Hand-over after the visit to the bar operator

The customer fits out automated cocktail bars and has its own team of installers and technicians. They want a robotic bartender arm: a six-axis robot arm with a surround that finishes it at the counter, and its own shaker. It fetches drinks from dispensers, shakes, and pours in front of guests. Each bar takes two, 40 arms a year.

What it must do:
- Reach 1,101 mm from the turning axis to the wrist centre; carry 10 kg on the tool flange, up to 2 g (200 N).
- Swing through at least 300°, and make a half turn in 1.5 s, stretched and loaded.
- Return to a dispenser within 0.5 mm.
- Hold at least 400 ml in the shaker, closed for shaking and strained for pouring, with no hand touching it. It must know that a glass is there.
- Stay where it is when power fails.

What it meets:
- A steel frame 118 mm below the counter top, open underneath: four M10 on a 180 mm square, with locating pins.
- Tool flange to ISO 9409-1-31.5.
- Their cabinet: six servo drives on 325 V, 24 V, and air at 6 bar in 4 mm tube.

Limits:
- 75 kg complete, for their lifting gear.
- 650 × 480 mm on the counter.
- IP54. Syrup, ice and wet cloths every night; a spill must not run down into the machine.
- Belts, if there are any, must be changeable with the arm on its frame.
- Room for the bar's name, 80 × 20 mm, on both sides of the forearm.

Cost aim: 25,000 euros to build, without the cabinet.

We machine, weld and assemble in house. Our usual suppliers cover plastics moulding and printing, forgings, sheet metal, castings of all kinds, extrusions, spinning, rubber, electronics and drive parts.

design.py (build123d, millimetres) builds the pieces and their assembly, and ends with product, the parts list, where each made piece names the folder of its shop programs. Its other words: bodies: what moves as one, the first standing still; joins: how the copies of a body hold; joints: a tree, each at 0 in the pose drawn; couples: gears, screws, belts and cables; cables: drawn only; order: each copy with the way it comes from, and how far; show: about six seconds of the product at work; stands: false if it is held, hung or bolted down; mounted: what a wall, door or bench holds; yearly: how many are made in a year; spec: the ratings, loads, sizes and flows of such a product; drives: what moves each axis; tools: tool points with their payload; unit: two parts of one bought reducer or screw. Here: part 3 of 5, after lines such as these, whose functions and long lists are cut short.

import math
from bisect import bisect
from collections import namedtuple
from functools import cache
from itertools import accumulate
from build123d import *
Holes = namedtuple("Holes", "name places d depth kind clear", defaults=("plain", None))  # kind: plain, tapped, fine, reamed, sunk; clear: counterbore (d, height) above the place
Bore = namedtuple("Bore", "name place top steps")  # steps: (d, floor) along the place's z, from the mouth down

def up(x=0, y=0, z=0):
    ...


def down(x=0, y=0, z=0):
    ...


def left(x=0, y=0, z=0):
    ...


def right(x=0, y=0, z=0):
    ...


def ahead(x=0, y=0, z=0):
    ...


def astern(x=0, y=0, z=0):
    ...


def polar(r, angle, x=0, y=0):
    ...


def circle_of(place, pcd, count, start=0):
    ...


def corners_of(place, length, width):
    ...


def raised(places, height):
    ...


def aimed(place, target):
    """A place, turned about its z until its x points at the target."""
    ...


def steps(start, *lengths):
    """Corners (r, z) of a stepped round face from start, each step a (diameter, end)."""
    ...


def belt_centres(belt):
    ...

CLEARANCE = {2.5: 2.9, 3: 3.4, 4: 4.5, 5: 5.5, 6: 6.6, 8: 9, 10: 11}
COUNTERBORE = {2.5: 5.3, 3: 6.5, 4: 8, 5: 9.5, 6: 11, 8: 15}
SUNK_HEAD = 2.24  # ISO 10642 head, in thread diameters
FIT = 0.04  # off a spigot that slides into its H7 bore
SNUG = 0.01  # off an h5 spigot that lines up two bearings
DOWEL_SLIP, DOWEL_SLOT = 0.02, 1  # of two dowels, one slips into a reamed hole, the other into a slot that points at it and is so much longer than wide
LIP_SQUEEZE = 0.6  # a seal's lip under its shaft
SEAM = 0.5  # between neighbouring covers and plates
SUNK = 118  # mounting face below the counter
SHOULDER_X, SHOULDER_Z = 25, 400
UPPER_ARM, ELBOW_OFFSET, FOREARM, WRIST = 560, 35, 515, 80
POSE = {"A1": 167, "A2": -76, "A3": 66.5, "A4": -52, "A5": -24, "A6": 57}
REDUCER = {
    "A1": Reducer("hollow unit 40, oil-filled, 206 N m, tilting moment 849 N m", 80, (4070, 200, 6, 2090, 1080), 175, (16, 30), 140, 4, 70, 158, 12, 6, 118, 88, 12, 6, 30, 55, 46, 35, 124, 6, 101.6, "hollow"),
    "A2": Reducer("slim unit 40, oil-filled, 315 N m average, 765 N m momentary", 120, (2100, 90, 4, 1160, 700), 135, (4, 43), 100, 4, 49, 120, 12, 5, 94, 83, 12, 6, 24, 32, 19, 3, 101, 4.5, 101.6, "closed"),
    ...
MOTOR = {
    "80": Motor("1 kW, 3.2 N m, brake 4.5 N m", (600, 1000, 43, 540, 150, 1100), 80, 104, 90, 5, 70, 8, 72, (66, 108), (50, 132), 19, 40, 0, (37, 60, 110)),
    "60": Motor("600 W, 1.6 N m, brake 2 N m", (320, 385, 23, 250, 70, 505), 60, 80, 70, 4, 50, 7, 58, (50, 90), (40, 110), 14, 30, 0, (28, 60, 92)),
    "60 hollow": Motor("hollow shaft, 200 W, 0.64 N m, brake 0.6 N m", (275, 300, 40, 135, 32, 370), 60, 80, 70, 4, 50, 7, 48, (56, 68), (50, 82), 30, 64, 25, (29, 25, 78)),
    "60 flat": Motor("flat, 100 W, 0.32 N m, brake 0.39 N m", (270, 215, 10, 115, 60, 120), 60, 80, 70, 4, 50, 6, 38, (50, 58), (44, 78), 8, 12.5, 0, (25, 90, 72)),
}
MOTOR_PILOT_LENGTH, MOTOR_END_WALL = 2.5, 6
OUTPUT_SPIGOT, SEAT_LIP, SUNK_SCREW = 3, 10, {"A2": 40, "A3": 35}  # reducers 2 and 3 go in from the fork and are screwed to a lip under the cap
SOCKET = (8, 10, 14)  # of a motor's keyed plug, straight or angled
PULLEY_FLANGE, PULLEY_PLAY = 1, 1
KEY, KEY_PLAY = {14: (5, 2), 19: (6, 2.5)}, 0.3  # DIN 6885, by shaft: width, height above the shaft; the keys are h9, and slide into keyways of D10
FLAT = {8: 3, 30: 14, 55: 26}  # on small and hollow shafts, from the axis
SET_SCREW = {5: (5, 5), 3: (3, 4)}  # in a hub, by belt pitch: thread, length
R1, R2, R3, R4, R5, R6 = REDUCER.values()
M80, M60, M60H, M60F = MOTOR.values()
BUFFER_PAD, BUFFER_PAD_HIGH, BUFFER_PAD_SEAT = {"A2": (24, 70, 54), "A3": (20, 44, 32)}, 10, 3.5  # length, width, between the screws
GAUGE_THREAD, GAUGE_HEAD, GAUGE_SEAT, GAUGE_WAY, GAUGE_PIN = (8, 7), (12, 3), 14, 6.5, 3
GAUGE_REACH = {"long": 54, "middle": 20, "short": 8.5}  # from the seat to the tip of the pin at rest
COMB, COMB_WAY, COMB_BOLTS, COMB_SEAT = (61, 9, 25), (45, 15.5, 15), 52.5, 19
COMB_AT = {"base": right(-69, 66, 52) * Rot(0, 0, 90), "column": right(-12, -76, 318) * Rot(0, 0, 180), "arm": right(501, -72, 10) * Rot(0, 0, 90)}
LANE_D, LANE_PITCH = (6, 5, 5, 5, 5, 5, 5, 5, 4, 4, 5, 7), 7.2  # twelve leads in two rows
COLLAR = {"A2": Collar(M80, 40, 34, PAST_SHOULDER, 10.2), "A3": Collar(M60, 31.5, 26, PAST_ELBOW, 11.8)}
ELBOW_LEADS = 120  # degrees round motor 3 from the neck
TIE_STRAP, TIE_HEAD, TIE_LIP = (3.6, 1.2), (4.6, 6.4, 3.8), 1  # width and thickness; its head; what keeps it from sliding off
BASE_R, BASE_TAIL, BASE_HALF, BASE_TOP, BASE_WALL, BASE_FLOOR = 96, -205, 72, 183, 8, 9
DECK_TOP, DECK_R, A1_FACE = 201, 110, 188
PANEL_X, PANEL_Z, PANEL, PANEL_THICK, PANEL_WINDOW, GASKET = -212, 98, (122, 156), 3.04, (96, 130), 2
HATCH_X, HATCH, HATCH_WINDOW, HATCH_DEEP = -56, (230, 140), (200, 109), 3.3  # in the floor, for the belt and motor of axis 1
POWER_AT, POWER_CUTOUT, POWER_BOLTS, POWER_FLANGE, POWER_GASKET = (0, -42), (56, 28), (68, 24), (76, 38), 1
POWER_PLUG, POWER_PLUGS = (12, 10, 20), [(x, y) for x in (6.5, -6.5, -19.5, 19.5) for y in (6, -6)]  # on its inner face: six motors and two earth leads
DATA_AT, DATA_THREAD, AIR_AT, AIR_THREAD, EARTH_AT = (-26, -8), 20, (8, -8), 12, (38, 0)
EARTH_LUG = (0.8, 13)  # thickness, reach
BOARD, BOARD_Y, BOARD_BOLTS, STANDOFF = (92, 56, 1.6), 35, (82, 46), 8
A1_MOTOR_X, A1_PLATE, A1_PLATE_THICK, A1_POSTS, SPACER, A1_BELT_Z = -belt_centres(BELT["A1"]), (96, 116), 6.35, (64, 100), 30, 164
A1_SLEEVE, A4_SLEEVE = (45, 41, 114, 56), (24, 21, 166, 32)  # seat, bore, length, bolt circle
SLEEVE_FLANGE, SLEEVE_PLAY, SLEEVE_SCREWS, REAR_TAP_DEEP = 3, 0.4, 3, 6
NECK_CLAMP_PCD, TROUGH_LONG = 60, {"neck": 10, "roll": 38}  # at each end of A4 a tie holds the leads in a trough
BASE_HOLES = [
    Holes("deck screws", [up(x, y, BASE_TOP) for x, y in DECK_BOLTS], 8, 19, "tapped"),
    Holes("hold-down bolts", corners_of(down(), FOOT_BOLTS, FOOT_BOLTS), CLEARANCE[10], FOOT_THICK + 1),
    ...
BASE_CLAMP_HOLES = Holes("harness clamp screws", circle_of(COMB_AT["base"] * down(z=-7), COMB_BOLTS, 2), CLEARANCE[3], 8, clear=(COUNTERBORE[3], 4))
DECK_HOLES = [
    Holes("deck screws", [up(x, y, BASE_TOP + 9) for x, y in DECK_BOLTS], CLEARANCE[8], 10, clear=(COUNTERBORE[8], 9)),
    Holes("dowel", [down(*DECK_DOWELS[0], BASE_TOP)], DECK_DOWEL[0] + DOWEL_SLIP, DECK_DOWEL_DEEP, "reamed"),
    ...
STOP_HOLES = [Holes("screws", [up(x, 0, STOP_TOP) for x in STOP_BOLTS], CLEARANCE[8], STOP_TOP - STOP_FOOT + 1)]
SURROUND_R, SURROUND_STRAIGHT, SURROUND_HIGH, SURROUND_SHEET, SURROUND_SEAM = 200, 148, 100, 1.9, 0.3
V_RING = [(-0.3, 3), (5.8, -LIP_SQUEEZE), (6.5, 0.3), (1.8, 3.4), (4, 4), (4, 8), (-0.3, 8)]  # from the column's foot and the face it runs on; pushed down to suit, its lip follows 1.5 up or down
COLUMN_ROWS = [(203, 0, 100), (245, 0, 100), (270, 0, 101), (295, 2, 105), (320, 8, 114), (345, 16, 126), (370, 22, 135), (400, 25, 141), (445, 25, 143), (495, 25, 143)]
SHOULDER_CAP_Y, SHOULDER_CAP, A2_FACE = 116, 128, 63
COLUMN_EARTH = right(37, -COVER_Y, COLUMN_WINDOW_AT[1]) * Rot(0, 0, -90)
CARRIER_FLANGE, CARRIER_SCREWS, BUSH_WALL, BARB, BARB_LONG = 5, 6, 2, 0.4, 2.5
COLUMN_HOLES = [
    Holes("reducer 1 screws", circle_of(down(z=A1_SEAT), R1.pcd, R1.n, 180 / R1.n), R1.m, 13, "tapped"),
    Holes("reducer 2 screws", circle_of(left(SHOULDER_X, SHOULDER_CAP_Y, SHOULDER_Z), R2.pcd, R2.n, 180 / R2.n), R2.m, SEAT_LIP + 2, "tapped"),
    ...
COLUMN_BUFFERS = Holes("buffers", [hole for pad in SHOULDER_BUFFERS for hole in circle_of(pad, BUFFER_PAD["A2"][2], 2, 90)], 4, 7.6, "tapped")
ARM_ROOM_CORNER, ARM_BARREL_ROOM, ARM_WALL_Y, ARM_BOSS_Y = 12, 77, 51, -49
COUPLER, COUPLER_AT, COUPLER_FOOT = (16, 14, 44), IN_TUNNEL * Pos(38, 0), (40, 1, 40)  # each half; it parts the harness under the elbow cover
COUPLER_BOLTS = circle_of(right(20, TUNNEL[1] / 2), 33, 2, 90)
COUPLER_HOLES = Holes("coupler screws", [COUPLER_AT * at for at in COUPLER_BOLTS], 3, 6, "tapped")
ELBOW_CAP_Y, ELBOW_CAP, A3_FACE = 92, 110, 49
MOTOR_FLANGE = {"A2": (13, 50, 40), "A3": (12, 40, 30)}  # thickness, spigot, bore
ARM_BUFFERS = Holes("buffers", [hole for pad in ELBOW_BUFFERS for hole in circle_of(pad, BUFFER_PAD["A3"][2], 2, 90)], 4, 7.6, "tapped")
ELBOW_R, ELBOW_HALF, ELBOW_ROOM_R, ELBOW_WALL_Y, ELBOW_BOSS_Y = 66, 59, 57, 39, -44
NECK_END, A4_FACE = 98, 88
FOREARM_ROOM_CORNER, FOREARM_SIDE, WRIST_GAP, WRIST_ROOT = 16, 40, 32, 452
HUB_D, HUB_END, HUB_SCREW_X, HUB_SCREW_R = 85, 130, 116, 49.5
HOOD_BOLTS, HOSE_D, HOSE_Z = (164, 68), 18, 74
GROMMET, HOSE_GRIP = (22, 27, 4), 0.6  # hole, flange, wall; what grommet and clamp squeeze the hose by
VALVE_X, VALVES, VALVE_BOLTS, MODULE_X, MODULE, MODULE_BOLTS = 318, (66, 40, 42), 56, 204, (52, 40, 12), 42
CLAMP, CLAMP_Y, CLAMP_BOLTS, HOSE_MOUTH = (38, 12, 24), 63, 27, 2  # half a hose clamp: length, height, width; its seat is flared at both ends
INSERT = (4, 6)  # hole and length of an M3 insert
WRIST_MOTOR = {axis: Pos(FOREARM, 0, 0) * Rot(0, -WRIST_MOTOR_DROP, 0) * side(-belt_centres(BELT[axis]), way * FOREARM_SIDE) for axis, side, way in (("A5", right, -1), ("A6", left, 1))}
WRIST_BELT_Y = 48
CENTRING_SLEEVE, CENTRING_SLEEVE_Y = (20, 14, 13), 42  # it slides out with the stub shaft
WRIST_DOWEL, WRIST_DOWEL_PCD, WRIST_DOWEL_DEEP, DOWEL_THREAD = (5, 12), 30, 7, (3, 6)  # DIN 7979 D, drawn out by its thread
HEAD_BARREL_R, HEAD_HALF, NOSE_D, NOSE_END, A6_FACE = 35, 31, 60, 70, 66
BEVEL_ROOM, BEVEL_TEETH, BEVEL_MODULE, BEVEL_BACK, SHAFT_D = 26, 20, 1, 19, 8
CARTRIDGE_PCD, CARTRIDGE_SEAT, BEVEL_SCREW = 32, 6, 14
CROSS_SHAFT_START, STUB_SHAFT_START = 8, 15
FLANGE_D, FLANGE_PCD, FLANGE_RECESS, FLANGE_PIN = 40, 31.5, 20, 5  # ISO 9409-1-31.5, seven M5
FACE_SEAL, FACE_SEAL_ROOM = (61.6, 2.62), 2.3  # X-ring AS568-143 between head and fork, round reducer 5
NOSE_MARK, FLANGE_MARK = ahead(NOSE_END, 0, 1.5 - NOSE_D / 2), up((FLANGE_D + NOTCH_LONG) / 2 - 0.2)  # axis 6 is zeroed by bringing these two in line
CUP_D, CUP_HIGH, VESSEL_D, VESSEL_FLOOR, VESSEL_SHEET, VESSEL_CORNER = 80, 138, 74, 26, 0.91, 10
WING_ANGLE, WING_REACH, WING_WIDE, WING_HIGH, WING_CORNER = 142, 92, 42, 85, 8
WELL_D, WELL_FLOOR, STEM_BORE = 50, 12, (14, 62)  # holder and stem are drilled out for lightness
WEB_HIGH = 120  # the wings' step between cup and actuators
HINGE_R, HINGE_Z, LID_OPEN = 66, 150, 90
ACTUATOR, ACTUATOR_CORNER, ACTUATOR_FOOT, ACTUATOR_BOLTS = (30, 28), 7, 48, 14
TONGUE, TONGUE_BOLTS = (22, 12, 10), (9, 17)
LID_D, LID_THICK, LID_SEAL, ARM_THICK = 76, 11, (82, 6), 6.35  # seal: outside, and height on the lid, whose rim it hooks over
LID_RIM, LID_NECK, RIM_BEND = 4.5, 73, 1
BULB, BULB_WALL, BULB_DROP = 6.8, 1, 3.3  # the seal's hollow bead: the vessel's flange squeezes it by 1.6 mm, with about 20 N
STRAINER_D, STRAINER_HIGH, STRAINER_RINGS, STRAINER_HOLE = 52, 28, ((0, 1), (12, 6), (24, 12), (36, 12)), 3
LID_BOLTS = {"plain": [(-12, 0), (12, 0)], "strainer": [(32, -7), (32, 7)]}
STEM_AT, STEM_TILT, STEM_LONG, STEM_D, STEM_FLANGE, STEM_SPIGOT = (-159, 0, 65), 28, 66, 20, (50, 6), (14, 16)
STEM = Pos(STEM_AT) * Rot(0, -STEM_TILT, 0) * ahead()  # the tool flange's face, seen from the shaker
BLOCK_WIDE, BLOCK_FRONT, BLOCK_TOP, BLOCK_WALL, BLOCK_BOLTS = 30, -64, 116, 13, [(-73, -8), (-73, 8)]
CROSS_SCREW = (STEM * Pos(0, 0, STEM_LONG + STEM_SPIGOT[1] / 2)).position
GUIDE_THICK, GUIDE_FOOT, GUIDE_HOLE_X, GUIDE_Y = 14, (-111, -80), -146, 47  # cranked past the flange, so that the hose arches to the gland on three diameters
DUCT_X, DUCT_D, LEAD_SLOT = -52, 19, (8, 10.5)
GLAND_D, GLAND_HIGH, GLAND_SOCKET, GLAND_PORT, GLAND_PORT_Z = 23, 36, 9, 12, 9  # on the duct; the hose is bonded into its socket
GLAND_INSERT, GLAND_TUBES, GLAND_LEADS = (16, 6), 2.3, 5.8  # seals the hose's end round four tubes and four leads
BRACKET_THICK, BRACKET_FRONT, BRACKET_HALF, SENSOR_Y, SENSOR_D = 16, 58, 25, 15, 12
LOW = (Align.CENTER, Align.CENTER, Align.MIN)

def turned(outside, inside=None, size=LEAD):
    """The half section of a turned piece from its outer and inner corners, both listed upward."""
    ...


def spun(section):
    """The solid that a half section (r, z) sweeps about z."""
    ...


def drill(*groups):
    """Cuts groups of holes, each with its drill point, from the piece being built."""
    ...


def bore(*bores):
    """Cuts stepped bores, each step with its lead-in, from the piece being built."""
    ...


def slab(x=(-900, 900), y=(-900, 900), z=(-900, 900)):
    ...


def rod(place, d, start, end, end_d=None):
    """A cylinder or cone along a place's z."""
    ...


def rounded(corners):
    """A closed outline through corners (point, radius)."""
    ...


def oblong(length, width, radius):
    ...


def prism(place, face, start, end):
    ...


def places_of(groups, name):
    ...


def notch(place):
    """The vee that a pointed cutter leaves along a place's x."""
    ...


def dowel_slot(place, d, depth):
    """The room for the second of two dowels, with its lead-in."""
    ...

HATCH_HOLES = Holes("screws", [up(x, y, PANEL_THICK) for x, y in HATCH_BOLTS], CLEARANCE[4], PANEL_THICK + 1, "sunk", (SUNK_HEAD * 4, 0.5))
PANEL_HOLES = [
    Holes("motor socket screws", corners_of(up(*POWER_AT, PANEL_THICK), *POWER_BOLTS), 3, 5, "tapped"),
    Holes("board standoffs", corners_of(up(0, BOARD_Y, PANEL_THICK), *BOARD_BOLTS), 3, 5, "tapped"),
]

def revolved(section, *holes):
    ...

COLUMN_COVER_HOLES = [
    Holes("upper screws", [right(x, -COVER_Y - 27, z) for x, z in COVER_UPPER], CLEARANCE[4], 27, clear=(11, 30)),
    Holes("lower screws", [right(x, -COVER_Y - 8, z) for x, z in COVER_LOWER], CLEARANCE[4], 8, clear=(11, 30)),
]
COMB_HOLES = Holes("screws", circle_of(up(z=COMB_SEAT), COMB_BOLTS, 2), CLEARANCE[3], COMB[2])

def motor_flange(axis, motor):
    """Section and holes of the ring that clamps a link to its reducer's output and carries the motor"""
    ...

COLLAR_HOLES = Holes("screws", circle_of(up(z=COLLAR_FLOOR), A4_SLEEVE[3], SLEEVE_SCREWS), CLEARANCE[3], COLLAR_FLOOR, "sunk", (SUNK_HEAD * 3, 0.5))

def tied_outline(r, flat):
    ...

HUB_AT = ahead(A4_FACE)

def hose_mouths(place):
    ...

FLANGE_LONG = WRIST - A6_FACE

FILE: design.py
FLANGE_SECTION = turned(steps(-FLANGE_LONG - 1.5, (FLANGE_D, 0)), steps(-FLANGE_LONG - 1.5, (R6.out, -FLANGE_LONG), (14, -5), (FLANGE_RECESS, 0)), 0.3)
FLANGE_HOLES = [
    Holes("output screws", circle_of(up(z=-3), R6.opcd, R6.on, 180 / R6.on), CLEARANCE[R6.om], FLANGE_LONG - 2.5, clear=(COUNTERBORE[R6.om], 3)),
    Holes("tool screws", circle_of(up(), FLANGE_PCD, 8)[1:], 5, 8, "tapped"),
    Holes("tool pin", circle_of(up(), FLANGE_PCD, 1), FLANGE_PIN, 6, "reamed"),
]


def make_tool_flange():
    with BuildPart() as flange:
        add(revolved(FLANGE_SECTION, *FLANGE_HOLES))
        add(notch(FLANGE_MARK), mode=Mode.SUBTRACT)
    return flange.part


# ---- Shaker
STEM_SECTION = turned(steps(-4, (FLANGE_RECESS - FIT, 0), STEM_FLANGE, (STEM_D, STEM_LONG), (STEM_SPIGOT[0] - FIT, STEM_LONG + STEM_SPIGOT[1])))
STEM_SLOT, STEM_SLOT_DEEP = aimed(*circle_of(down(), FLANGE_PCD, 1), down()), 4.5  # the spigot centres the stem; the flange's pin only sets its angle
STEM_HOLES = [
    Holes("flange screws", circle_of(down(), FLANGE_PCD, 4, 45), CLEARANCE[5], STEM_FLANGE[1] + 0.5),
    Holes("pin vent", [STEM_SLOT], 3, STEM_FLANGE[1] + 0.5),
    Holes("bore", [down(z=-4)], *STEM_BORE),
    Holes("cross screw", [left(0, STEM_SPIGOT[0] / 2, STEM_LONG + STEM_SPIGOT[1] / 2)], 5.1, STEM_SPIGOT[0] + 1),
]


def make_stem():
    with BuildPart() as stem:
        add(revolved(STEM_SECTION, *STEM_HOLES))
        add(dowel_slot(STEM_SLOT, FLANGE_PIN, STEM_SLOT_DEEP), mode=Mode.SUBTRACT)
    return stem.part


BLOCK_HOLES = [
    Holes("stem seat", [STEM * down(z=STEM_LONG)], STEM_SPIGOT[0], STEM_SPIGOT[1] + 0.5, "reamed"),
    Holes("cross screw", [right(CROSS_SCREW.X, -BLOCK_WIDE / 2, CROSS_SCREW.Z)], 5, 11, "tapped"),
    Holes("cross screw way", [left(CROSS_SCREW.X, BLOCK_WIDE / 2, CROSS_SCREW.Z)], 5.1, 11),
    Holes("holder screws", [up(x, y, BLOCK_TOP - 6) for x, y in BLOCK_BOLTS], CLEARANCE[5], BLOCK_TOP - WING_HIGH - 5, clear=(COUNTERBORE[5], 6)),
    Holes("stem set screw", [STEM * astern(-BLOCK_WALL, 0, STEM_LONG + STEM_SPIGOT[1] / 2)], 5, 8, "tapped"),
]


def block_side():
    """The block from the side: flat on the holder, its rear face square to the stem."""
    face, lean = (STEM * Pos(0, 0, STEM_LONG)).position, math.tan(math.radians(STEM_TILT))
    peak = (STEM * Pos(-BLOCK_WALL, 0, STEM_LONG)).position
    corners = [(face.X + (face.Z - WING_HIGH) * lean, WING_HIGH), (BLOCK_FRONT, WING_HIGH), (BLOCK_FRONT, BLOCK_TOP), (peak.X + (BLOCK_TOP - peak.Z) / lean, BLOCK_TOP), (peak.X, peak.Z)]
    return Face(rounded([((x, 0, z), 1) for x, z in corners]))


def make_stem_block():
    with BuildPart() as block:
        extrude(block_side(), BLOCK_WIDE / 2, both=True)
        for holes in BLOCK_HOLES:
            drill(holes)
    return block.part


GUIDE_HOLES = [
    Holes("clamp screws", circle_of(left(GUIDE_HOLE_X, GUIDE_Y, WING_HIGH + CLAMP[2] / 2), CLAMP_BOLTS, 2), 3, 9, "tapped"),
    Holes("cross screw", [left(CROSS_SCREW.X, BLOCK_WIDE / 2 + 10, CROSS_SCREW.Z)], CLEARANCE[5], 11, clear=(COUNTERBORE[5], GUIDE_THICK - 10)),
]


def guide_plan():
    """A cranked bar with half the hose's seat; a hose clamp is the other half."""
    (heel, toe), side = GUIDE_FOOT, BLOCK_WIDE / 2
    crank, mitre, end = GUIDE_Y - GUIDE_THICK - side, GUIDE_THICK * math.tan(math.radians(22.5)), GUIDE_HOLE_X - CLAMP[0] / 2
    inner = [((end, side + crank), 2), ((heel - crank, side + crank), 6), ((heel, side), 6), ((toe, side), 2)]
    outer = [((toe, side + GUIDE_THICK), 2), ((heel + mitre, side + GUIDE_THICK), 6), ((heel + mitre - crank, GUIDE_Y), 6), ((end, GUIDE_Y), 2)]
    with BuildSketch(Plane.XY.offset(WING_HIGH)) as plan:
        add(Face(rounded(inner + outer)))
        with Locations((GUIDE_HOLE_X, GUIDE_Y)):
            Circle((HOSE_D - HOSE_GRIP) / 2, mode=Mode.SUBTRACT)
    return plan.sketch.face()


def make_hose_guide():
    with BuildPart() as guide:
        extrude(guide_plan(), CLAMP[2])
        add(hose_mouths(up(GUIDE_HOLE_X, GUIDE_Y, WING_HIGH)), mode=Mode.SUBTRACT)
        drill(*GUIDE_HOLES)
    return guide.part


GLAND_SEAT = GLAND_HIGH - GLAND_SOCKET - GLAND_INSERT[1]
GLAND_SECTION = turned(
    steps(-GLAND_SOCKET, (DUCT_D - FIT, 0), (GLAND_D, GLAND_HIGH)),
    steps(-GLAND_SOCKET, (GLAND_INSERT[0] - 1.5, GLAND_SEAT), (GLAND_INSERT[0], GLAND_HIGH - GLAND_SOCKET), (HOSE_D, GLAND_HIGH)), 0.3)
GLAND_HOLES = Holes("ports to the actuators", [left(0, GLAND_D / 2, GLAND_PORT_Z)], GLAND_PORT, GLAND_D + 1)


def make_hose_gland():
    return revolved(GLAND_SECTION, GLAND_HOLES)


WINGS = {"strainer": Rot(0, 0, WING_ANGLE), "plain": Rot(0, 0, -WING_ANGLE)}
HOLDER_BORES = [Bore("vessel seat", up(), CUP_HIGH, [(VESSEL_D + 0.4, VESSEL_FLOOR - SEAM)])]
HOLDER_HOLES = [
    Holes("stem block screws", [up(x, y, WING_HIGH) for x, y in BLOCK_BOLTS], 5, 12, "tapped"),
    Holes("actuator screws", [hole for wing in WINGS.values() for hole in circle_of(wing * down(HINGE_R, 0, ACTUATOR_FOOT - 22), ACTUATOR_BOLTS, 2)], CLEARANCE[5], 23, clear=(COUNTERBORE[5], ACTUATOR_FOOT - 22)),
    Holes("hose duct", [down(DUCT_X)], DUCT_D, WING_HIGH + 1),
    Holes("vent for bedding the vessel", [down()], 4.5, VESSEL_FLOOR),
    Holes("sensor bracket screw", [ahead(CUP_D / 2, 0, BRACKET_THICK / 2)], 4, 10, "tapped"),
]


def holder_plan():
    """The cup, and two wings behind it for the lid actuators."""
    outer, inner = [(WINGS["strainer"] * Pos(WING_REACH, way * WING_WIDE / 2)).position for way in (-1, 1)]
    side = [((0, CUP_D / 2 - 4), 0), ((outer.X, outer.Y), WING_CORNER), ((inner.X, inner.Y), WING_CORNER)]
    with BuildSketch() as plan:
        add(Face(rounded(side + [((x, -y), radius) for (x, y), radius in side[::-1]])))
        Circle(CUP_D / 2)
        fillet(plan.vertices().filter_by(lambda corner: -CUP_D / 2 < corner.X < 0), 12)
    return plan.sketch.face()


def web_plan():
    """The cup, and the wings as far as the actuators."""
    wing, reach = WINGS["strainer"], HINGE_R - ACTUATOR[0] / 2 - 1
    root, tip = (wing.inverse() * Pos(0, CUP_D / 2 - 5)).position, Vector(WING_REACH, 1 - WING_WIDE / 2)
    outer, inner = [(wing * Pos(reach, y)).position for y in (root.Y + (tip.Y - root.Y) * (reach - root.X) / (tip.X - root.X), 8)]
    side = [((0, CUP_D / 2 - 5), 0), ((outer.X, outer.Y), 3), ((inner.X, inner.Y), 3), ((6 - CUP_D / 2, 2), 0)]
    with BuildSketch() as plan:
        add(Face(rounded(side + [((x, -y), radius) for (x, y), radius in side[::-1]])))
        Circle(CUP_D / 2)
        fillet(plan.vertices().filter_by(lambda corner: corner.X < 0 and abs(math.hypot(corner.X, corner.Y) - CUP_D / 2) < 0.01), 12)
    return plan.sketch.face()


def actuator_pocket():
    return oblong(ACTUATOR[0] + 0.4, ACTUATOR[1] + 0.4, ACTUATOR_CORNER)


def lead_slots():
    """Under the holder, from the hose duct to each sensor."""
    run = CUP_D / 2 - DUCT_X
    slot = oblong(math.hypot(run, SENSOR_Y) + LEAD_SLOT[0], LEAD_SLOT[0], 3.5)
    return [Pos(DUCT_X + run / 2, way * SENSOR_Y / 2) * Rot(0, 0, way * math.degrees(math.atan2(SENSOR_Y, run))) * slot for way in (1, -1)]


def make_shaker_holder():
    with BuildPart() as holder:
        extrude(holder_plan(), WING_HIGH)
        extrude(web_plan(), WEB_HIGH)
        Cylinder(CUP_D / 2, CUP_HIGH, align=LOW)
        add([prism(wing * Pos(HINGE_R, 0), actuator_pocket(), ACTUATOR_FOOT, WING_HIGH) for wing in WINGS.values()], mode=Mode.SUBTRACT)
        for slot in lead_slots():
            extrude(slot, LEAD_SLOT[1], mode=Mode.SUBTRACT)
        bore(*HOLDER_BORES)
        add(rod(up(), WELL_D, WELL_FLOOR, VESSEL_FLOOR), mode=Mode.SUBTRACT)
        drill(*HOLDER_HOLES)
    return holder.part


VESSEL_HIGH = CUP_HIGH + VESSEL_SHEET - VESSEL_FLOOR


def make_vessel():
    """Its flange covers the holder's rim."""
    wall, sheet, top = VESSEL_D / 2, VESSEL_SHEET, VESSEL_HIGH
    outside = [(0, 0, 0), (wall, 0, VESSEL_CORNER + sheet), (wall, top - sheet, RIM_BEND), (CUP_D / 2, top - sheet, 0)]
    inside = [(CUP_D / 2, top, 0), (wall - sheet, top, RIM_BEND + sheet), (wall - sheet, sheet, VESSEL_CORNER), (0, sheet, 0)]
    with BuildPart() as vessel:
        revolve(Face(rounded([((r, 0, z), radius) for r, z, radius in outside + inside])), Axis.Z)
    return vessel.part


LID_SECTION = {
    "plain": turned(steps(0, (LID_D, LID_RIM), (LID_NECK, LID_THICK))),
    "strainer": turned(steps(0, (LID_D, LID_RIM), (LID_NECK, LID_THICK), (STRAINER_D, STRAINER_HIGH)), [*steps(0, (STRAINER_D - 4, STRAINER_HIGH - 2)), (0, STRAINER_HIGH - 2), (0, STRAINER_HIGH)]),
}
LID_HOLES = {which: [Holes("arm screws", [up(x, y, LID_THICK) for x, y in bolts], 3, 8.5, "tapped")] for which, bolts in LID_BOLTS.items()}
LID_HOLES["strainer"].append(Holes("strainer", [hole for pcd, count in STRAINER_RINGS for hole in circle_of(up(z=STRAINER_HIGH), pcd, count)], STRAINER_HOLE, 3))


def make_plain_lid():
    return revolved(LID_SECTION["plain"], *LID_HOLES["plain"])


def make_strainer_lid():
    return revolved(LID_SECTION["strainer"], *LID_HOLES["strainer"])


def lid_arm(which):
    """A bar from the actuator's tongue to the lid, drawn about the lid's centre."""
    bolts, root = LID_BOLTS[which], HINGE_R - 4
    with BuildPart() as arm:
        with BuildSketch() as plan:
            with Locations((root, 0)):
                Rectangle(root - bolts[0][0] + 5, TONGUE[1], align=(Align.MAX, Align.CENTER))
            if which == "strainer":
                with Locations((bolts[0][0], 0)):
                    Rectangle(10, 2 * bolts[1][1] + 10)
            fillet(plan.vertices(), 2)
        extrude(amount=ARM_THICK)
        drill(lid_arm_holes(which))
    return arm.part


def lid_arm_holes(which):
    return Holes("screws", [up(x, y, ARM_THICK) for x, y in LID_BOLTS[which] + [(HINGE_R - x, 0) for x in TONGUE_BOLTS]], CLEARANCE[3], ARM_THICK + 1)


def make_plain_lid_arm():
    return lid_arm("plain")


def make_strainer_lid_arm():
    return lid_arm("strainer")


BRACKET_HOLES = [
    Holes("sensors", [ahead(BRACKET_FRONT, way * SENSOR_Y, BRACKET_THICK / 2) for way in (1, -1)], SENSOR_D, 12, "fine"),
    Holes("screw", [ahead(CUP_D / 2 + 12, 0, BRACKET_THICK / 2)], CLEARANCE[4], 13, clear=(COUNTERBORE[4], BRACKET_FRONT - CUP_D / 2 - 12)),
    Holes("lead ways", [ahead(BRACKET_FRONT, way * SENSOR_Y, BRACKET_THICK / 2) for way in (1, -1)], 6, 24),
]


def bracket_plan():
    with BuildSketch() as plan:
        side = [((BRACKET_FRONT, BRACKET_HALF), 3), ((14, CUP_D / 2 + 1), 0)]
        add(Face(rounded(side + [((x, -y), radius) for (x, y), radius in side[::-1]])))
        Circle(CUP_D / 2, mode=Mode.SUBTRACT)
    return plan.sketch.face()


def make_sensor_bracket():
    with BuildPart() as bracket:
        extrude(bracket_plan(), BRACKET_THICK)
        for holes in BRACKET_HOLES:
            drill(holes)
    return bracket.part


# ---- Bought parts and units
def shaft_end(d, hub=False, play=0):
    """The section of a shaft that carries torque by a flat or a key, or of the hole in its hub."""
    with BuildSketch() as end:
        Circle((d + play) / 2)
        if d in FLAT:
            with Locations((FLAT[d] + play / 2, 0)):
                Rectangle(d, d, align=(Align.MIN, Align.CENTER), mode=Mode.SUBTRACT)
        else:
            Rectangle(d / 2 + KEY[d][1] + KEY_PLAY * hub, KEY[d][0] + play, align=(Align.MIN, Align.CENTER))
    return end.sketch.face()


def roller_track(r, play=0):
    """Corners of the crossed rollers' square track: rear, outer, front, inner."""
    return [polar(r.roller + play, angle, r.track / 2, -(r.front + 2 + r.race) / 2) for angle in (270, 0, 90, 180)]


REAR_TAPS = {r.kind: circle_of(down(z=-r.back), pcd, SLEEVE_SCREWS) for r, pcd in ((R1, A1_SLEEVE[3]), (R4, NECK_CLAMP_PCD))}


def tail_taps(m):
    """In a motor's end cover, for a cable sleeve or a lead collar."""
    return circle_of(down(z=-m.resolver[1]), A4_SLEEVE[3], SLEEVE_SCREWS)


def rear_wall(r):
    return {"closed": 9, "hollow": 7}.get(r.kind, 2)


def sunk_screws(r):
    """The holes for the screws of a closed unit, whose tips end just under the cap."""
    length = next(length for axis, length in SUNK_SCREW.items() if REDUCER[axis] is r)
    seat = r.flange[1] + SEAT_LIP - SEAM - length
    return Holes("screws", circle_of(up(z=-seat), r.pcd, r.n, 180 / r.n), CLEARANCE[r.m], length, clear=(COUNTERBORE[r.m], seat))


def seal_seat(r):
    return r.track + 8 if r.kind == "closed" else (r.track + r.body) / 2


def make_reducer_housing(r):
    """Circular spline, outer race and rear cover."""
    rear_hole = {"hollow": A1_SLEEVE[0], "closed": 6, "through": A4_SLEEVE[0] + SLEEVE_PLAY, "flat": r.hub, "shaft": r.hub + 0.06}[r.kind]
    outside = steps(-r.back, (r.body - FIT, -r.flange[1]), (r.od, -r.flange[0]), *[(r.body - FIT, -r.front)] * (r.front < r.flange[0]))
    gear_room = (r.gear + 0.2, 1 - r.race + math.copysign(0.2, r.gear - r.track))
    inside = steps(-r.back, (rear_hole, rear_wall(r) - r.back), gear_room, (r.track + 0.2, -r.front - 2), (seal_seat(r), -r.front))
    with BuildPart() as housing:
        add(spun(turned(outside, inside, 0.3)))
        add([spun(roller_track(r)), *(rod(at, CLEARANCE[r.m], -r.flange[1], -r.flange[0]) for at in circle_of(up(), r.pcd, r.n, 180 / r.n))], mode=Mode.SUBTRACT)
        if r.kind == "closed":
            drill(sunk_screws(r))
        if r.kind in REAR_TAPS:
            add([rod(at, 3, -REAR_TAP_DEEP, 0) for at in REAR_TAPS[r.kind]], mode=Mode.SUBTRACT)
    return housing.part


def make_reducer_rollers(r):
    return revolved(roller_track(r))


def make_reducer_seal(r):
    return revolved(turned(steps(-r.front - 2, (seal_seat(r), -r.front)), steps(-r.front - 2, (r.track - LIP_SQUEEZE, -r.front)), 0.3))


def make_reducer_output(r):
    """Inner race and flexspline cup."""
    rim = rear_wall(r) - r.back + 0.5
    face = [(r.hub + 0.2, -3), (CENTRING_SLEEVE[0], 0)] if r.kind == "flat" else [(r.hub + 0.2, 0)]
    race = [(r.track, 0.5 - r.front)] if r.track > r.out else []
    with BuildPart() as output:
        add(spun(turned(steps(rim, (r.gear, 1 - r.race), *race, (r.out, 0)), steps(rim, (r.gear - 2, -r.race), *face), 0.3)))
        add([spun(roller_track(r, FIT)), *(rod(at, r.om, -2.4 * r.om, 0) for at in circle_of(up(), r.opcd, r.on))], mode=Mode.SUBTRACT)
        if r.kind == "flat":
            hole, slot = circle_of(up(), WRIST_DOWEL_PCD, 2, 180 / r.on)
            add([rod(hole, WRIST_DOWEL[0] + DOWEL_SLIP, -WRIST_DOWEL_DEEP, 0), dowel_slot(aimed(slot, hole), WRIST_DOWEL[0], WRIST_DOWEL_DEEP)], mode=Mode.SUBTRACT)
        for spigot in [d for axis, (_, d, _) in MOTOR_FLANGE.items() if REDUCER[axis] is r]:
            add(spun(turned(steps(-1, (spigot - SNUG, OUTPUT_SPIGOT)), steps(-1, (r.hub + 0.2, OUTPUT_SPIGOT)), 0.3)))
    return output.part


def make_wave_generator(r):
    rear = rear_wall(r) - r.back + 0.5
    front = min(rear + 12, -r.race - 0.5)
    with BuildPart() as generator:
        add([rod(up(), r.gear - 2.2, rear, front), rod(up(), r.hub, rear, r.nose)])
        add(rod(up(), r.hub + 9, -r.race - 5, -r.race - 0.1))  # the input bearing that locates it in the output
        if r.kind == "shaft":
            add([rod(up(), r.hub, BEVEL_BACK - A6_FACE, rear), prism(up(), shaft_end(r.hub), CROSS_SHAFT_START - A6_FACE, rear)])
        elif r.kind == "hollow":
            add([rod(up(), r.bore, rear, r.nose), slab(x=(FLAT[r.hub], r.hub), z=(r.nose - 22, r.nose))], mode=Mode.SUBTRACT)
        else:
            add([prism(up(), shaft_end(r.bore, True, FIT), rear, r.nose), rod(up(), r.bore - 3, r.nose - 2.5, r.nose, r.bore + 2)], mode=Mode.SUBTRACT)
    return generator.part


def motor_rooms(m):
    """Inside a motor, from the face back: front bearing, stator, rear bearing, brake and resolver, each (diameter, from, to)."""
    seat = m.shaft + m.size // 6
    return {"front": (seat, 0, -m.plate), "stator": (m.size - 7, -m.plate, 6 - m.stack), "rear": (seat, 6 - m.stack, -m.stack),
            "brake": (m.brake[0] - 4, -m.stack, 2 - m.brake[1]), "resolver": (m.resolver[0] - 4, 2 - m.brake[1], MOTOR_END_WALL - m.resolver[1])}


def make_motor_case(m):
    frame = steps(0, *((d, end) for d, _, end in motor_rooms(m).values()))
    with BuildPart() as case:
        with BuildSketch():
            Rectangle(m.size, m.size)
            Circle(m.corner / 2, mode=Mode.INTERSECT)
        extrude(amount=-m.plate)
        add([rod(up(), m.pilot - FIT, 0, MOTOR_PILOT_LENGTH), spun(turned(steps(-m.resolver[1], (m.resolver[0], -m.brake[1]), (m.brake[0], -m.stack), (m.size, -m.plate)), size=0))])
        reach, angle, deep = m.plugs
        add([Rot(0, 0, way * angle) * slab((m.resolver[0] / 2 - 1.5, reach + SOCKET[0] / 2), (-SOCKET[1] / 2, SOCKET[1] / 2), (-deep, SOCKET[2] - deep)) for way in (1, -1)])
        add([spun([(0, 0), *frame, (0, frame[-1][1])]), rod(up(), m.shaft + 0.4, 0, 5), *(rod(at, CLEARANCE[m.m], -m.plate, 0) for at in circle_of(up(), m.pcd, 4, 45))], mode=Mode.SUBTRACT)
        if m.bore:
            Hole(A4_SLEEVE[0] / 2)
        add([rod(at, 3, -REAR_TAP_DEEP, 0) for at in tail_taps(m)], mode=Mode.SUBTRACT)
    return case.part


def motor_ring(m, room, inside, gap=1):
    d, front, rear = motor_rooms(m)[room]
    return revolved(turned(steps(rear, (d, front - gap)), steps(rear, (inside, front - gap))))


def make_motor_stator(m):
    return motor_ring(m, "stator", 0.58 * m.size + 1)


def make_motor_brake(m):
    return motor_ring(m, "brake", m.shaft + 4, gap=5.2)


def make_motor_resolver(m):
    return motor_ring(m, "resolver", m.shaft + 9)


def make_motor_bearings(m):
    return Compound([motor_ring(m, room, m.shaft + 0.06, gap=0).solid() for room in ("front", "rear")])


def make_motor_rotor(m):
    """Shaft, magnets, brake disc and the resolver's rotor."""
    rooms = motor_rooms(m)
    with BuildPart() as rotor:
        add([rod(up(), m.shaft, rooms["resolver"][2] + 1, MOTOR_PILOT_LENGTH + 1), prism(up(), shaft_end(m.shaft), MOTOR_PILOT_LENGTH + 1, m.reach)])
        add([rod(up(), 0.58 * m.size, rooms["stator"][2] + 0.3, -m.plate - 0.3), rod(up(), m.brake[0] - 8, -m.stack - 5, -m.stack - 0.3), rod(up(), m.shaft + 8, rooms["resolver"][2] + 2, -m.brake[1])])
        add(spun([(m.shaft / 2 - 1.2, m.reach), (m.shaft / 2 + 3, m.reach), (m.shaft / 2 + 3, m.reach - 4.2)]), mode=Mode.SUBTRACT)  # lead-in, over the key too
        if m.bore:
            Hole(m.bore / 2)
    return rotor.part


def pitch_radius(belt, teeth):
    return teeth * belt.pitch / (2 * math.pi)


def make_pulley(belt, teeth, hole, hub=0):
    tip, face = pitch_radius(belt, teeth) - 0.12 * belt.pitch, (belt.width + PULLEY_PLAY) / 2
    with BuildPart() as pulley:
        with BuildSketch():
            Circle(tip)
            with PolarLocations(tip - 0.1 * belt.pitch, teeth):
                Circle(0.32 * belt.pitch, mode=Mode.SUBTRACT)
        extrude(amount=face, both=True)
        add([rod(way, 2 * tip + 4, face, face + PULLEY_FLANGE) for way in (up(), down())])
        if hub:
            add(rod(down(), hole + 2.4, face, hub))
        add([prism(up(), shaft_end(hole, True), -20, 20), rod(ahead(), SET_SCREW[belt.pitch][0], 0, tip + 1)], mode=Mode.SUBTRACT)
    return pulley.part


def make_belt(belt):
    """A round-tooth belt from its driver at the origin to the driven pulley along x; the teeth in mesh are left out"""
    span, radii = belt_centres(belt), [pitch_radius(belt, teeth) for teeth in (belt.driver, belt.driven)]
    angle = 90 + math.degrees(math.asin((radii[1] - radii[0]) / span))

    def loop(out):
        small, large = [[polar(r + out, a, x) for a in (angle, middle, -angle)] for r, x, middle in zip(radii, (0, span), (180, 0))]
        return Wire([Edge.make_three_point_arc(*small), Edge.make_line(small[2], large[2]), Edge.make_three_point_arc(*large[::-1]), Edge.make_line(large[0], small[0])])

    land = -0.12 * belt.pitch
    with BuildPart() as band:
        with BuildSketch():
            add(Face(loop(0.27 * belt.pitch), [loop(land)]))
            run = [polar(k * belt.pitch, angle - 90, *polar(radii[0] + land - 0.04 * belt.pitch, angle)) for k in range(3, int(span / belt.pitch) - 2)]
            with Locations(*run, *[(x, -y) for x, y in run]):
                RegularPolygon(0.32 * belt.pitch, 6)
        extrude(amount=belt.width / 2, both=True)
    return band.part


def make_mitre_gear():
    """Its pitch cone's apex is the origin."""
    r = BEVEL_TEETH * BEVEL_MODULE / 2
    flank = [(r - 1.7, 0.85), (r - 0.6, 0.8), (r, 0.7), (r + 1.3, 0.28)]
    rim = [(Rot(0, 0, 360 * k / BEVEL_TEETH) * Pos(x, y, r)).position for k in range(BEVEL_TEETH) for x, y in [(x, -y) for x, y in flank] + flank[::-1]]
    with BuildPart() as gear:
        add(Solid.make_loft([Wire.make_polygon([point * share for point in rim]) for share in (0.7, 1)], ruled=True))
        add([rod(up(), 14, r, BEVEL_BACK - 1), rod(up(), SHAFT_D + 2.4, r, BEVEL_BACK)])
        add([prism(up(), shaft_end(SHAFT_D), 0, BEVEL_BACK), rod(ahead(z=BEVEL_SCREW), SET_SCREW[3][0], 0, r)], mode=Mode.SUBTRACT)
    return gear.part


def make_inner_ring(b):
    land = b.d + 0.325 * (b.od - b.d)
    return revolved(turned(steps(0, (land, 0.35 * b.width - 0.05), (land - 1.4, 0.65 * b.width + 0.05), (land, b.width)), steps(0, (b.d, b.width)), 0.1))


def make_outer_ring(b):
    """With its seals, and its balls as one band in the inner ring's groove"""
    lip, land = b.od - 0.325 * (b.od - b.d), b.d + 0.325 * (b.od - b.d) + 0.1
    inside = steps(0, (lip, 0.7), (land, 0.35 * b.width), (land - 1.4, 0.65 * b.width), (land, b.width - 0.7), (lip, b.width))
    return revolved(turned(steps(0, (b.od, b.width)), inside, 0.1))


def make_lip_seal(d, seat, width):
    od = seat + 0.3  # DIN 3760 allowance
    return revolved([((d - LIP_SQUEEZE) / 2, 1), (d / 2 + 1.5, 0.5), (d / 2 + 2.5, width - 1.5), (od / 2 - 1.5, width - 1.5), (od / 2 - 1.5, 0), (od / 2, 0), (od / 2, width), (d / 2 + 1, width), (d / 2, 2)])


def make_column_seal():
    return revolved([(COLUMN_ROWS[0][2] + out, z) for out, z in V_RING])


def make_face_seal():
    hole, cord = FACE_SEAL
    with BuildPart() as seal:
        with BuildSketch(Plane.XZ):
            with Locations(((hole + cord) / 2, 0)):
                RectangleRounded(cord, cord, cord / 5)
                with PolarLocations(0.6 * cord, 4):
                    Circle(cord / 5, mode=Mode.SUBTRACT)
        revolve(axis=Axis.Z)
    return seal.part


SOCKET_HEAD = {2.5: (4.5, 2), 3: (5.5, 2.5), 4: (7, 3), 5: (8.5, 4), 6: (10, 5), 8: (13, 6)}  # ISO 4762: head, key

BUTTON_HEAD = {3: (5.7, 2), 4: (7.6, 2.5), 5: (9.5, 3), 6: (10.5, 4)}  # ISO 7380


def make_screw(standard, d, length):
    shank = [(0, -length), (0.38 * d, -length), (d / 2, 0.12 * d - length)]
    with BuildPart() as screw:
        if standard == "ISO4762":
            (head, key), top = SOCKET_HEAD[d], d
            add(spun([*shank, (d / 2, 0), (head / 2, 0), (head / 2, 0.9 * d), (head / 2 - 0.08 * d, d), (0, d)]))
        elif standard == "ISO7380":
            (head, key), top = BUTTON_HEAD[d], 0.55 * d
            add(spun([*shank, (d / 2, 0), (head / 2, 0), (head / 2, 0.15 * top), (0.45 * head, 0.4 * top), (0.22 * head, top), (0, top)]))
        elif standard == "ISO10642":
            key, top = BUTTON_HEAD[d][1], 0
            add(spun([*shank, (d / 2, (1 - SUNK_HEAD) * d / 2), (SUNK_HEAD * d / 2, 0), (0, 0)]))
        else:
            key, top = d / 2, 0
            add(spun([*shank, (d / 2, 0), (0, 0)]))
        with BuildSketch(Plane.XY.offset(top)):
            RegularPolygon(key / 2, 6, major_radius=False)
        extrude(amount=-0.45 * d, mode=Mode.SUBTRACT)
    return screw.part


def make_nut(d, flats, thick):
    with BuildPart() as nut:
        with BuildSketch():
            RegularPolygon(flats / 2, 6, major_radius=False)
            Circle(d / 2, mode=Mode.SUBTRACT)
        extrude(amount=thick)
    return nut.part


def make_dowel(d, length):
    return revolved(turned(steps(0, (d + 0.01, length)), size=d / 10))  # m6


def make_pull_dowel():
    with BuildPart() as dowel:
        add(make_dowel(*WRIST_DOWEL))
        add(rod(up(z=WRIST_DOWEL[1]), DOWEL_THREAD[0], -DOWEL_THREAD[1], 0), mode=Mode.SUBTRACT)
    return dowel.part


def make_standoff():
    with BuildPart() as standoff:
        add([make_nut(3, 5.5, STANDOFF), rod(up(), 3, -4, 2)])
    return standoff.part


def make_gauge_cartridge(size):
    (thread, long), end = GAUGE_THREAD, GAUGE_REACH[size] - GAUGE_PIN / 2
    barrel = [(GAUGE_WAY - 0.1, -long)] if end > long else []
    return revolved(turned(steps(-end, *barrel, (thread, 0), GAUGE_HEAD), steps(-end, (GAUGE_PIN + FIT, GAUGE_HEAD[1]))))


def make_gauge_pin(size):
    """At rest, where the cartridge's own spring holds it; the probe pushes it into the notch."""
    return revolved([(0, -GAUGE_REACH[size]), *steps(GAUGE_PIN / 2 - GAUGE_REACH[size], (GAUGE_PIN, GAUGE_HEAD[1])), (0, GAUGE_HEAD[1])])


def make_insert():
    return revolved(turned(steps(-INSERT[1], (INSERT[0], 0)), steps(-INSERT[1], (3, 0)), 0.2))


def make_grommet(hole, flange, wall, way=0):
    return revolved(turned(steps(-2, (flange, 0), (hole, wall), (hole + 1.4, wall + 2)), way and steps(-2, (way, wall + 2))))


def lane_at(lane):
    """A lead's place across the harness."""
    return LANE_PITCH * (lane // 2 - 2.5), LANE_PITCH * (lane % 2 - 0.5)


def make_harness_grommet():
    wide, high, middle = COMB_WAY
    with BuildPart() as grommet:
        extrude(left(z=middle) * oblong(wide + 0.4, high + 0.8, 2), COMB[1] / 2, both=True)
        add([prism(way(z=middle), oblong(wide + 2, high + 2, 3), COMB[1] / 2, COMB[1] / 2 + 1.5) for way in (left, right)])
        add([rod(left(z=middle) * Pos(*lane_at(lane)), d, -COMB[1], COMB[1]) for lane, d in enumerate(LANE_D)], mode=Mode.SUBTRACT)
    return grommet.part


def make_buffer(d, high, stud, stud_long):
    return revolved(turned(steps(-stud_long, (stud, 0), (d, high))))


def make_buffer_pad(axis):
    length, width, bolts = BUFFER_PAD[axis]
    with BuildPart() as pad:
        extrude(oblong(length, width, 3), BUFFER_PAD_HIGH)
        drill(Holes("screws", circle_of(up(z=BUFFER_PAD_SEAT), bolts, 2, 90), CLEARANCE[4], BUFFER_PAD_SEAT + 1, clear=(COUNTERBORE[4], BUFFER_PAD_HIGH)))
    return pad.part


def make_cable_tie(r, flat):
    """Drawn tight, its tail cut flush."""
    with BuildPart() as tie:
        with BuildSketch():
            offset(tied_outline(r, flat), TIE_STRAP[1])
            add(tied_outline(r, flat), mode=Mode.SUBTRACT)
        extrude(amount=TIE_STRAP[0] / 2, both=True)
        with Locations((-flat, 0)):
            Box(*TIE_HEAD, align=(Align.MAX, Align.CENTER, Align.CENTER))
    return tie.part


def make_coupler_plug():
    with BuildPart() as plug:
        extrude(ahead() * oblong(COUPLER[2], COUPLER[1], 2), COUPLER[0])
    return plug.part


def make_coupler_socket():
    with BuildPart() as socket:
        extrude(ahead() * oblong(COUPLER[2], COUPLER[1], 2), -COUPLER[0])
        with Locations((-COUPLER[0], COUPLER[1] / 2)):
            Box(*COUPLER_FOOT, align=(Align.MIN, Align.MIN, Align.CENTER))
        drill(Holes("screws", raised(COUPLER_BOLTS, COUPLER_FOOT[1]), CLEARANCE[3], COUPLER_FOOT[1]))
    return socket.part


def make_earth_lug():
    with BuildPart() as lug:
        with BuildSketch():
            SlotCenterPoint((0, -3), (0, 0), 8)
            Circle(2.15, mode=Mode.SUBTRACT)
        extrude(amount=EARTH_LUG[0])
        add(rod(right(z=2.2), 4.2, 7, EARTH_LUG[1]))
    return lug.part


def make_motor_socket():
    with BuildPart() as socket:
        add([prism(up(), oblong(*POWER_FLANGE, 4), POWER_GASKET, 4), prism(up(), oblong(POWER_CUTOUT[0] - 1, POWER_CUTOUT[1] - 1, 3), -12, 24)])
        add([prism(down(*at), oblong(*POWER_PLUG[:2], 2), 0, POWER_PLUG[2]) for at in POWER_PLUGS])
        add(prism(up(), oblong(POWER_CUTOUT[0] - 6, POWER_CUTOUT[1] - 6, 2), 8, 24), mode=Mode.SUBTRACT)
        with Locations((0, 0, 8)):
            with GridLocations(5, 5, 9, 4):
                Box(1.5, 1.5, 10, align=LOW)
        with GridLocations(*POWER_BOLTS, 2, 2):
            Hole(CLEARANCE[3] / 2)
    return socket.part


def make_motor_socket_gasket():
    with BuildPart() as gasket:
        with BuildSketch():
            RectangleRounded(*POWER_FLANGE, 4)
            RectangleRounded(*POWER_CUTOUT, 2, mode=Mode.SUBTRACT)
            with GridLocations(*POWER_BOLTS, 2, 2):
                Circle(CLEARANCE[3] / 2, mode=Mode.SUBTRACT)
        extrude(amount=1.2 * POWER_GASKET)
    return gasket.part


def make_data_socket():
    return revolved(turned(steps(-12, (DATA_THREAD, 0), (26, 4), (23, 18)), [(0, -12), (0, 6), *steps(6, (19, 18))]))


def make_air_inlet():
    return revolved(turned(steps(-14, (AIR_THREAD, 0), (16, 5), (10, 12)), steps(-14, (4, 12))))


def make_valve_block():
    with BuildPart() as block:
        Box(VALVES[0], VALVES[1], 10, align=LOW)
        Box(VALVES[0] - 20, VALVES[1], 20, align=LOW)
        with GridLocations(0, 12, 1, 3):
            Box(VALVES[0] - 22, 10, VALVES[2], align=LOW)
        with PolarLocations(VALVE_BOLTS / 2, 2):
            Hole(CLEARANCE[3] / 2)
    return block.part


def make_io_module():
    with BuildPart() as module:
        Box(MODULE[0], MODULE[1], 4, align=LOW)
        Box(MODULE[0] - 20, MODULE[1], MODULE[2], align=LOW)
        with PolarLocations(MODULE_BOLTS / 2, 2):
            Hole(CLEARANCE[3] / 2)
    return module.part


def make_lid_actuator():
    """An enclosed air toggle clamp, drawn about its hinge."""
    with BuildPart() as actuator:
        add([prism(up(), oblong(*ACTUATOR, ACTUATOR_CORNER), ACTUATOR_FOOT - HINGE_Z, -34), prism(right(1, 0, -17), oblong(26, 58, 10), -12, 12)])
        add([slab(y=(-TONGUE[1] / 2 - 0.3, TONGUE[1] / 2 + 0.3), z=(-12, 20)), rod(right(), 6.1, -20, 20)], mode=Mode.SUBTRACT)
        add([rod(up(x, y), 3, WING_HIGH - HINGE_Z, -33) for x in (-4, 4) for y in (-ACTUATOR[1] / 2, ACTUATOR[1] / 2)], mode=Mode.SUBTRACT)  # grooves for the end switches
        add([rod(at, 5, -10, 0) for at in circle_of(down(z=ACTUATOR_FOOT - HINGE_Z), ACTUATOR_BOLTS, 2)], mode=Mode.SUBTRACT)
    return actuator.part


def make_lid_actuator_tongue():
    with BuildPart() as tongue:
        Box(*TONGUE, align=(Align.MAX, Align.CENTER, Align.CENTER))
        add([rod(right(), TONGUE[2] - 0.5, -TONGUE[1] / 2, TONGUE[1] / 2), rod(right(), 6, -13, 13), *(rod(way(), 10, 12.2, 14) for way in (left, right))])
        add([rod(up(-x), 3, -5, 5) for x in TONGUE_BOLTS], mode=Mode.SUBTRACT)
    return tongue.part


def make_lid_seal():
    outside, high = LID_SEAL
    bead = (outside - BULB) / 2 - 0.1
    with BuildPart() as seal:
        add(revolved(turned(steps(-1, (outside, high)), steps(-1, (outside - 2 * BULB, 0), (0.975 * LID_D, LID_RIM), (LID_NECK, high)), 0.2)))
        with Locations((0, 0, -BULB_DROP)):
            Torus(bead, BULB / 2)
            Torus(bead, BULB / 2 - BULB_WALL, mode=Mode.SUBTRACT)
    return seal.part


def make_gland_insert():
    with BuildPart() as insert:
        add(revolved(turned(steps(0, (GLAND_INSERT[0] + HOSE_GRIP, GLAND_INSERT[1])))))
        with GridLocations(2 * GLAND_TUBES, 2 * GLAND_TUBES, 2, 2):
            Hole(2)
        with PolarLocations(GLAND_LEADS, 4):
            Hole(1)
    return insert.part


def make_cup_sensor():
    return revolved(turned(steps(-10, (SENSOR_D, 7))))


def make_cup_sensor_face():
    return revolved(turned(steps(7, (SENSOR_D - 1, 9))))


def link_frames(pose):
    base = Location()
    column = base * Rot(0, 0, pose["A1"])
    arm = column * Pos(SHOULDER_X, 0, SHOULDER_Z) * Rot(0, pose["A2"], 0)
    elbow = arm * Pos(UPPER_ARM, 0, 0) * Rot(0, pose["A3"], 0)
    forearm = elbow * Pos(0, 0, ELBOW_OFFSET) * Rot(pose["A4"], 0, 0)
    wrist = forearm * Pos(FOREARM, 0, 0) * Rot(0, pose["A5"], 0)
    tool = wrist * Rot(pose["A6"], 0, 0) * ahead(WRIST) * STEM.inverse()
    return {"base": base, "column": column, "arm": arm, "elbow": elbow, "forearm": forearm, "wrist": wrist, "tool": tool}


FRAME = link_frames(POSE)
ON_BASE, ON_COLUMN, ON_ARM, ON_ELBOW, ON_FOREARM, ON_WRIST, ON_TOOL = FRAME.values()
ON_FLANGE = ON_TOOL * STEM
ON_COUNTER = ON_BASE * Pos(0, 0, SUNK)
ON_PANEL = ON_BASE * astern(PANEL_X, 0, PANEL_Z)
ON_HATCH = ON_BASE * down(HATCH_X, 0, HATCH_DEEP)
ON_BOARD = ON_PANEL * Pos(0, BOARD_Y, -STANDOFF) * Rot(0, 180, 0)
ON_EARTH = [ON_PANEL * Pos(*EARTH_AT) * Rot(0, 180, 0), ON_COLUMN * COLUMN_EARTH]
ON_COMB = {link: FRAME[link] * at for link, at in COMB_AT.items()}
HALVES = [ON_COUNTER * Pos(-SURROUND_STRAIGHT / 2, 0) * Rot(0, 0, turn) for turn in (0, 180)]
HALF_ENDS = {way: [half * Pos(way * SURROUND_STRAIGHT / 2, 0) for half in HALVES] for way in (1, -1)}
HINGE_AT = {which: ON_TOOL * wing * Pos(HINGE_R, 0, HINGE_Z) for which, wing in WINGS.items()}
TONGUE_AT = {which: hinge * Rot(0, LID_OPEN, 0) for which, hinge in HINGE_AT.items()}
LID_AT = {which: tongue * Pos(-HINGE_R, 0, TONGUE[2] / 2 - LID_THICK) for which, tongue in TONGUE_AT.items()}
HOUSING_AT = {
    "A1": ON_COLUMN * down(z=A1_FACE), "A2": ON_COLUMN * right(SHOULDER_X, A2_FACE, SHOULDER_Z), "A3": ON_ARM * right(UPPER_ARM, A3_FACE),
    "A4": ON_ELBOW * ahead(A4_FACE, 0, ELBOW_OFFSET), "A5": ON_WRIST * right(y=-WRIST_GAP), "A6": ON_WRIST * ahead(A6_FACE),
}
OUTPUT_AT = {
    "A1": ON_BASE * down(z=A1_FACE), "A2": ON_ARM * right(y=A2_FACE), "A3": ON_ELBOW * right(y=A3_FACE) * Rot(0, 0, ELBOW_LEADS),
    "A4": ON_FOREARM * HUB_AT * Rot(0, 0, 180 / R4.on), "A5": ON_FOREARM * right(FOREARM, -WRIST_GAP), "A6": ON_FLANGE * Pos(0, 0, -FLANGE_LONG) * Rot(0, 0, 180 / R6.on),
}
INPUT_AT = {**OUTPUT_AT, "A4": ON_FOREARM * HUB_AT * Rot(0, 0, 90), "A6": HOUSING_AT["A6"]}
MOTOR_AT = {
    "A1": ON_BASE * up(A1_MOTOR_X, 0, BASE_TOP - SPACER - A1_PLATE_THICK),
    "A2": ON_ARM * left(y=ARM_WALL_Y - MOTOR_FLANGE["A2"][0]),
    "A3": ON_ELBOW * left(y=ELBOW_WALL_Y - MOTOR_FLANGE["A3"][0]) * Rot(0, 0, -ELBOW_LEADS),
    "A4": ON_FOREARM * astern(HUB_END) * Rot(0, 0, 180),
    **{axis: ON_FOREARM * place * Rot(0, 0, 180) for axis, place in WRIST_MOTOR.items()},
}
MOTOR_OF = {"A1": ("80", 1), "A2": ("80", 2), "A3": ("60", 1), "A4": ("60 hollow", 1), "A5": ("60 flat", 1), "A6": ("60 flat", 2)}  # frame size, copy
MOTOR_LINK = {"A1": "base", "A2": "arm", "A3": "elbow", "A4": "forearm", "A5": "forearm", "A6": "forearm"}
MOTOR_FLANGE_AT = {"A2": ON_ARM * right(y=ARM_WALL_Y), "A3": ON_ELBOW * right(y=ELBOW_WALL_Y) * Rot(0, 0, ELBOW_LEADS)}
COLLAR_AT = {axis: MOTOR_AT[axis] * down(z=-collar.motor.resolver[1]) for axis, collar in COLLAR.items()}
TROUGH_AT = {"neck": HOUSING_AT["A4"] * up(z=-R4.back), "roll": MOTOR_AT["A4"] * up(z=-M60H.resolver[1]) * Rot(0, 0, 360 / SLEEVE_SCREWS)}
TROUGH_TIE_AT = {which: at * up(z=TIE_LIP + TIE_HEAD[2] / 2 - SLEEVE_FLANGE - TROUGH_LONG[which]) * Rot(0, 0, 90) for which, at in TROUGH_AT.items()}
CROSS_SHAFT_AT = ON_WRIST * left() * Rot(0, 0, 180 / BEVEL_TEETH)
A1_PULLEY_AT = [ON_BASE * Pos(x, 0, A1_BELT_Z) for x in (A1_MOTOR_X, 0)]
WRIST_PULLEY_AT = [*raised([MOTOR_AT["A5"], MOTOR_AT["A6"]], WRIST_BELT_Y - FOREARM_SIDE), ON_FOREARM * right(FOREARM, -WRIST_BELT_Y), CROSS_SHAFT_AT * Pos(0, 0, WRIST_BELT_Y)]
MITRE_AT = [CROSS_SHAFT_AT, ON_WRIST * ahead()]
HOSE_CLAMP_AT = [*(ON_FOREARM * ahead(FOREARM - CLAMP[2] / 2, CLAMP_Y + CLAMP[1]) * Rot(0, 0, turn) for turn in (180, 0)), ON_TOOL * up(GUIDE_HOLE_X, GUIDE_Y, WING_HIGH)]
ON_GLAND = ON_TOOL * up(DUCT_X, 0, WING_HIGH)
ON_SLEEVE = ON_FOREARM * left(FOREARM, -CENTRING_SLEEVE_Y)
SHAFT_BEARING_AT = [ON_WRIST * left(y=BEVEL_BACK), ON_WRIST * right(y=FOREARM_SIDE), ON_SLEEVE, ON_FOREARM * right(FOREARM, CENTRING_SLEEVE[2] - CENTRING_SLEEVE_Y)]


def seats(frame, groups, name, above=0):
    """Where the screws of a named group of holes bear."""
    return [frame * place for place in raised(places_of(groups, name), above)]


def flange_seats(axis):
    r = REDUCER[axis]
    return seats(HOUSING_AT[axis], [sunk_screws(r)], "screws") if r.kind == "closed" else circle_of(HOUSING_AT[axis] * up(z=-r.flange[0]), r.pcd, r.n, 180 / r.n)


def motor_seats(axis):
    m = MOTOR[MOTOR_OF[axis][0]]
    return circle_of(MOTOR_AT[axis] * down(z=-m.plate), m.pcd, 4, 45)


SCREWS = {  # standard, thread, length, seats; threads in metal get a medium threadlocker, which also seals the holes that go through
    "Hatch screw": ("ISO10642", 4, 8, seats(ON_HATCH, [HATCH_HOLES], "screws")),
    "A1 sleeve screw": ("ISO7380", 3, 8, [HOUSING_AT["A1"] * at for at in raised(REAR_TAPS[R1.kind], SLEEVE_FLANGE)]),
    "A4 sleeve screw": ("ISO7380", 3, 8, [MOTOR_AT["A4"] * at for at in raised(tail_taps(M60H), SLEEVE_FLANGE)]),
    "A4 clamp screw": ("ISO7380", 3, 8, [HOUSING_AT["A4"] * at for at in raised(REAR_TAPS[R4.kind], SLEEVE_FLANGE)]),
    "A2 collar screw": ("ISO10642", 3, 8, seats(COLLAR_AT["A2"], [COLLAR_HOLES], "screws")),
    "A3 collar screw": ("ISO10642", 3, 8, seats(COLLAR_AT["A3"], [COLLAR_HOLES], "screws")),
    "Deck screw": ("ISO4762", 8, 25, seats(ON_BASE, DECK_HOLES, "deck screws")),
    "Stop block screw": ("ISO4762", 8, 60, seats(ON_BASE, STOP_HOLES, "screws")),
    "Connector plate screw": ("ISO7380", 4, 10, seats(ON_BASE, BASE_HOLES, "connector plate screws", PANEL_THICK)),
    "Motor socket screw": ("ISO4762", 3, 8, seats(ON_PANEL, PANEL_HOLES, "motor socket screws", 4)),
    "Earth screw": ("ISO4762", 4, 8, raised(ON_EARTH, EARTH_LUG[0])),
    "Board screw": ("ISO4762", 3, 6, corners_of(ON_BOARD * up(z=BOARD[2]), *BOARD_BOLTS)),
    "A1 reducer screw": ("ISO4762", R1.m, 25, flange_seats("A1")),
    "A1 output screw": ("ISO4762", R1.om, 20, seats(ON_BASE, DECK_HOLES, "output screws")),
    "A1 motor screw": ("ISO4762", M80.m, 14, motor_seats("A1")),
    "A1 plate screw": ("ISO4762", 6, 45, seats(ON_BASE, DECK_HOLES, "motor plate screws", SPACER + A1_PLATE_THICK)),
    "A2 reducer screw": ("ISO4762", R2.m, SUNK_SCREW["A2"], flange_seats("A2")),
    "A2 output screw": ("ISO4762", R2.om, 30, seats(MOTOR_FLANGE_AT["A2"], motor_flange("A2", M80)[1:], "output screws")),
    "A2 motor screw": ("ISO4762", M80.m, 20, motor_seats("A2")),
    "A2 carrier screw": ("ISO4762", 4, 12, seats(ON_COLUMN, COLUMN_HOLES, "carrier screws", CARRIER_FLANGE)),
    "Shoulder buffer screw": ("ISO7380", 4, 10, seats(ON_COLUMN, [COLUMN_BUFFERS], "buffers", BUFFER_PAD_SEAT)),
    "Elbow buffer screw": ("ISO7380", 4, 10, seats(ON_ARM, [ARM_BUFFERS], "buffers", BUFFER_PAD_SEAT)),
    "Column cover upper screw": ("ISO7380", 4, 35, seats(ON_COLUMN, COLUMN_COVER_HOLES, "upper screws")),
    "Column cover lower screw": ("ISO7380", 4, 16, seats(ON_COLUMN, COLUMN_COVER_HOLES, "lower screws")),
    "Blanking screw": ("ISO7380", 5, 6, seats(ON_COLUMN, COLUMN_HOLES, "blanking screws")),
    "Base clamp screw": ("ISO4762", 3, 30, seats(ON_BASE, [BASE_CLAMP_HOLES], "harness clamp screws")),
    "Harness clamp screw": ("ISO4762", 3, 25, [ON_COMB[link] * hole for link in ("column", "arm") for hole in COMB_HOLES.places]),
    "Coupler screw": ("ISO7380", 3, 6, seats(ON_ARM, [COUPLER_HOLES], "coupler screws", COUPLER_FOOT[1])),
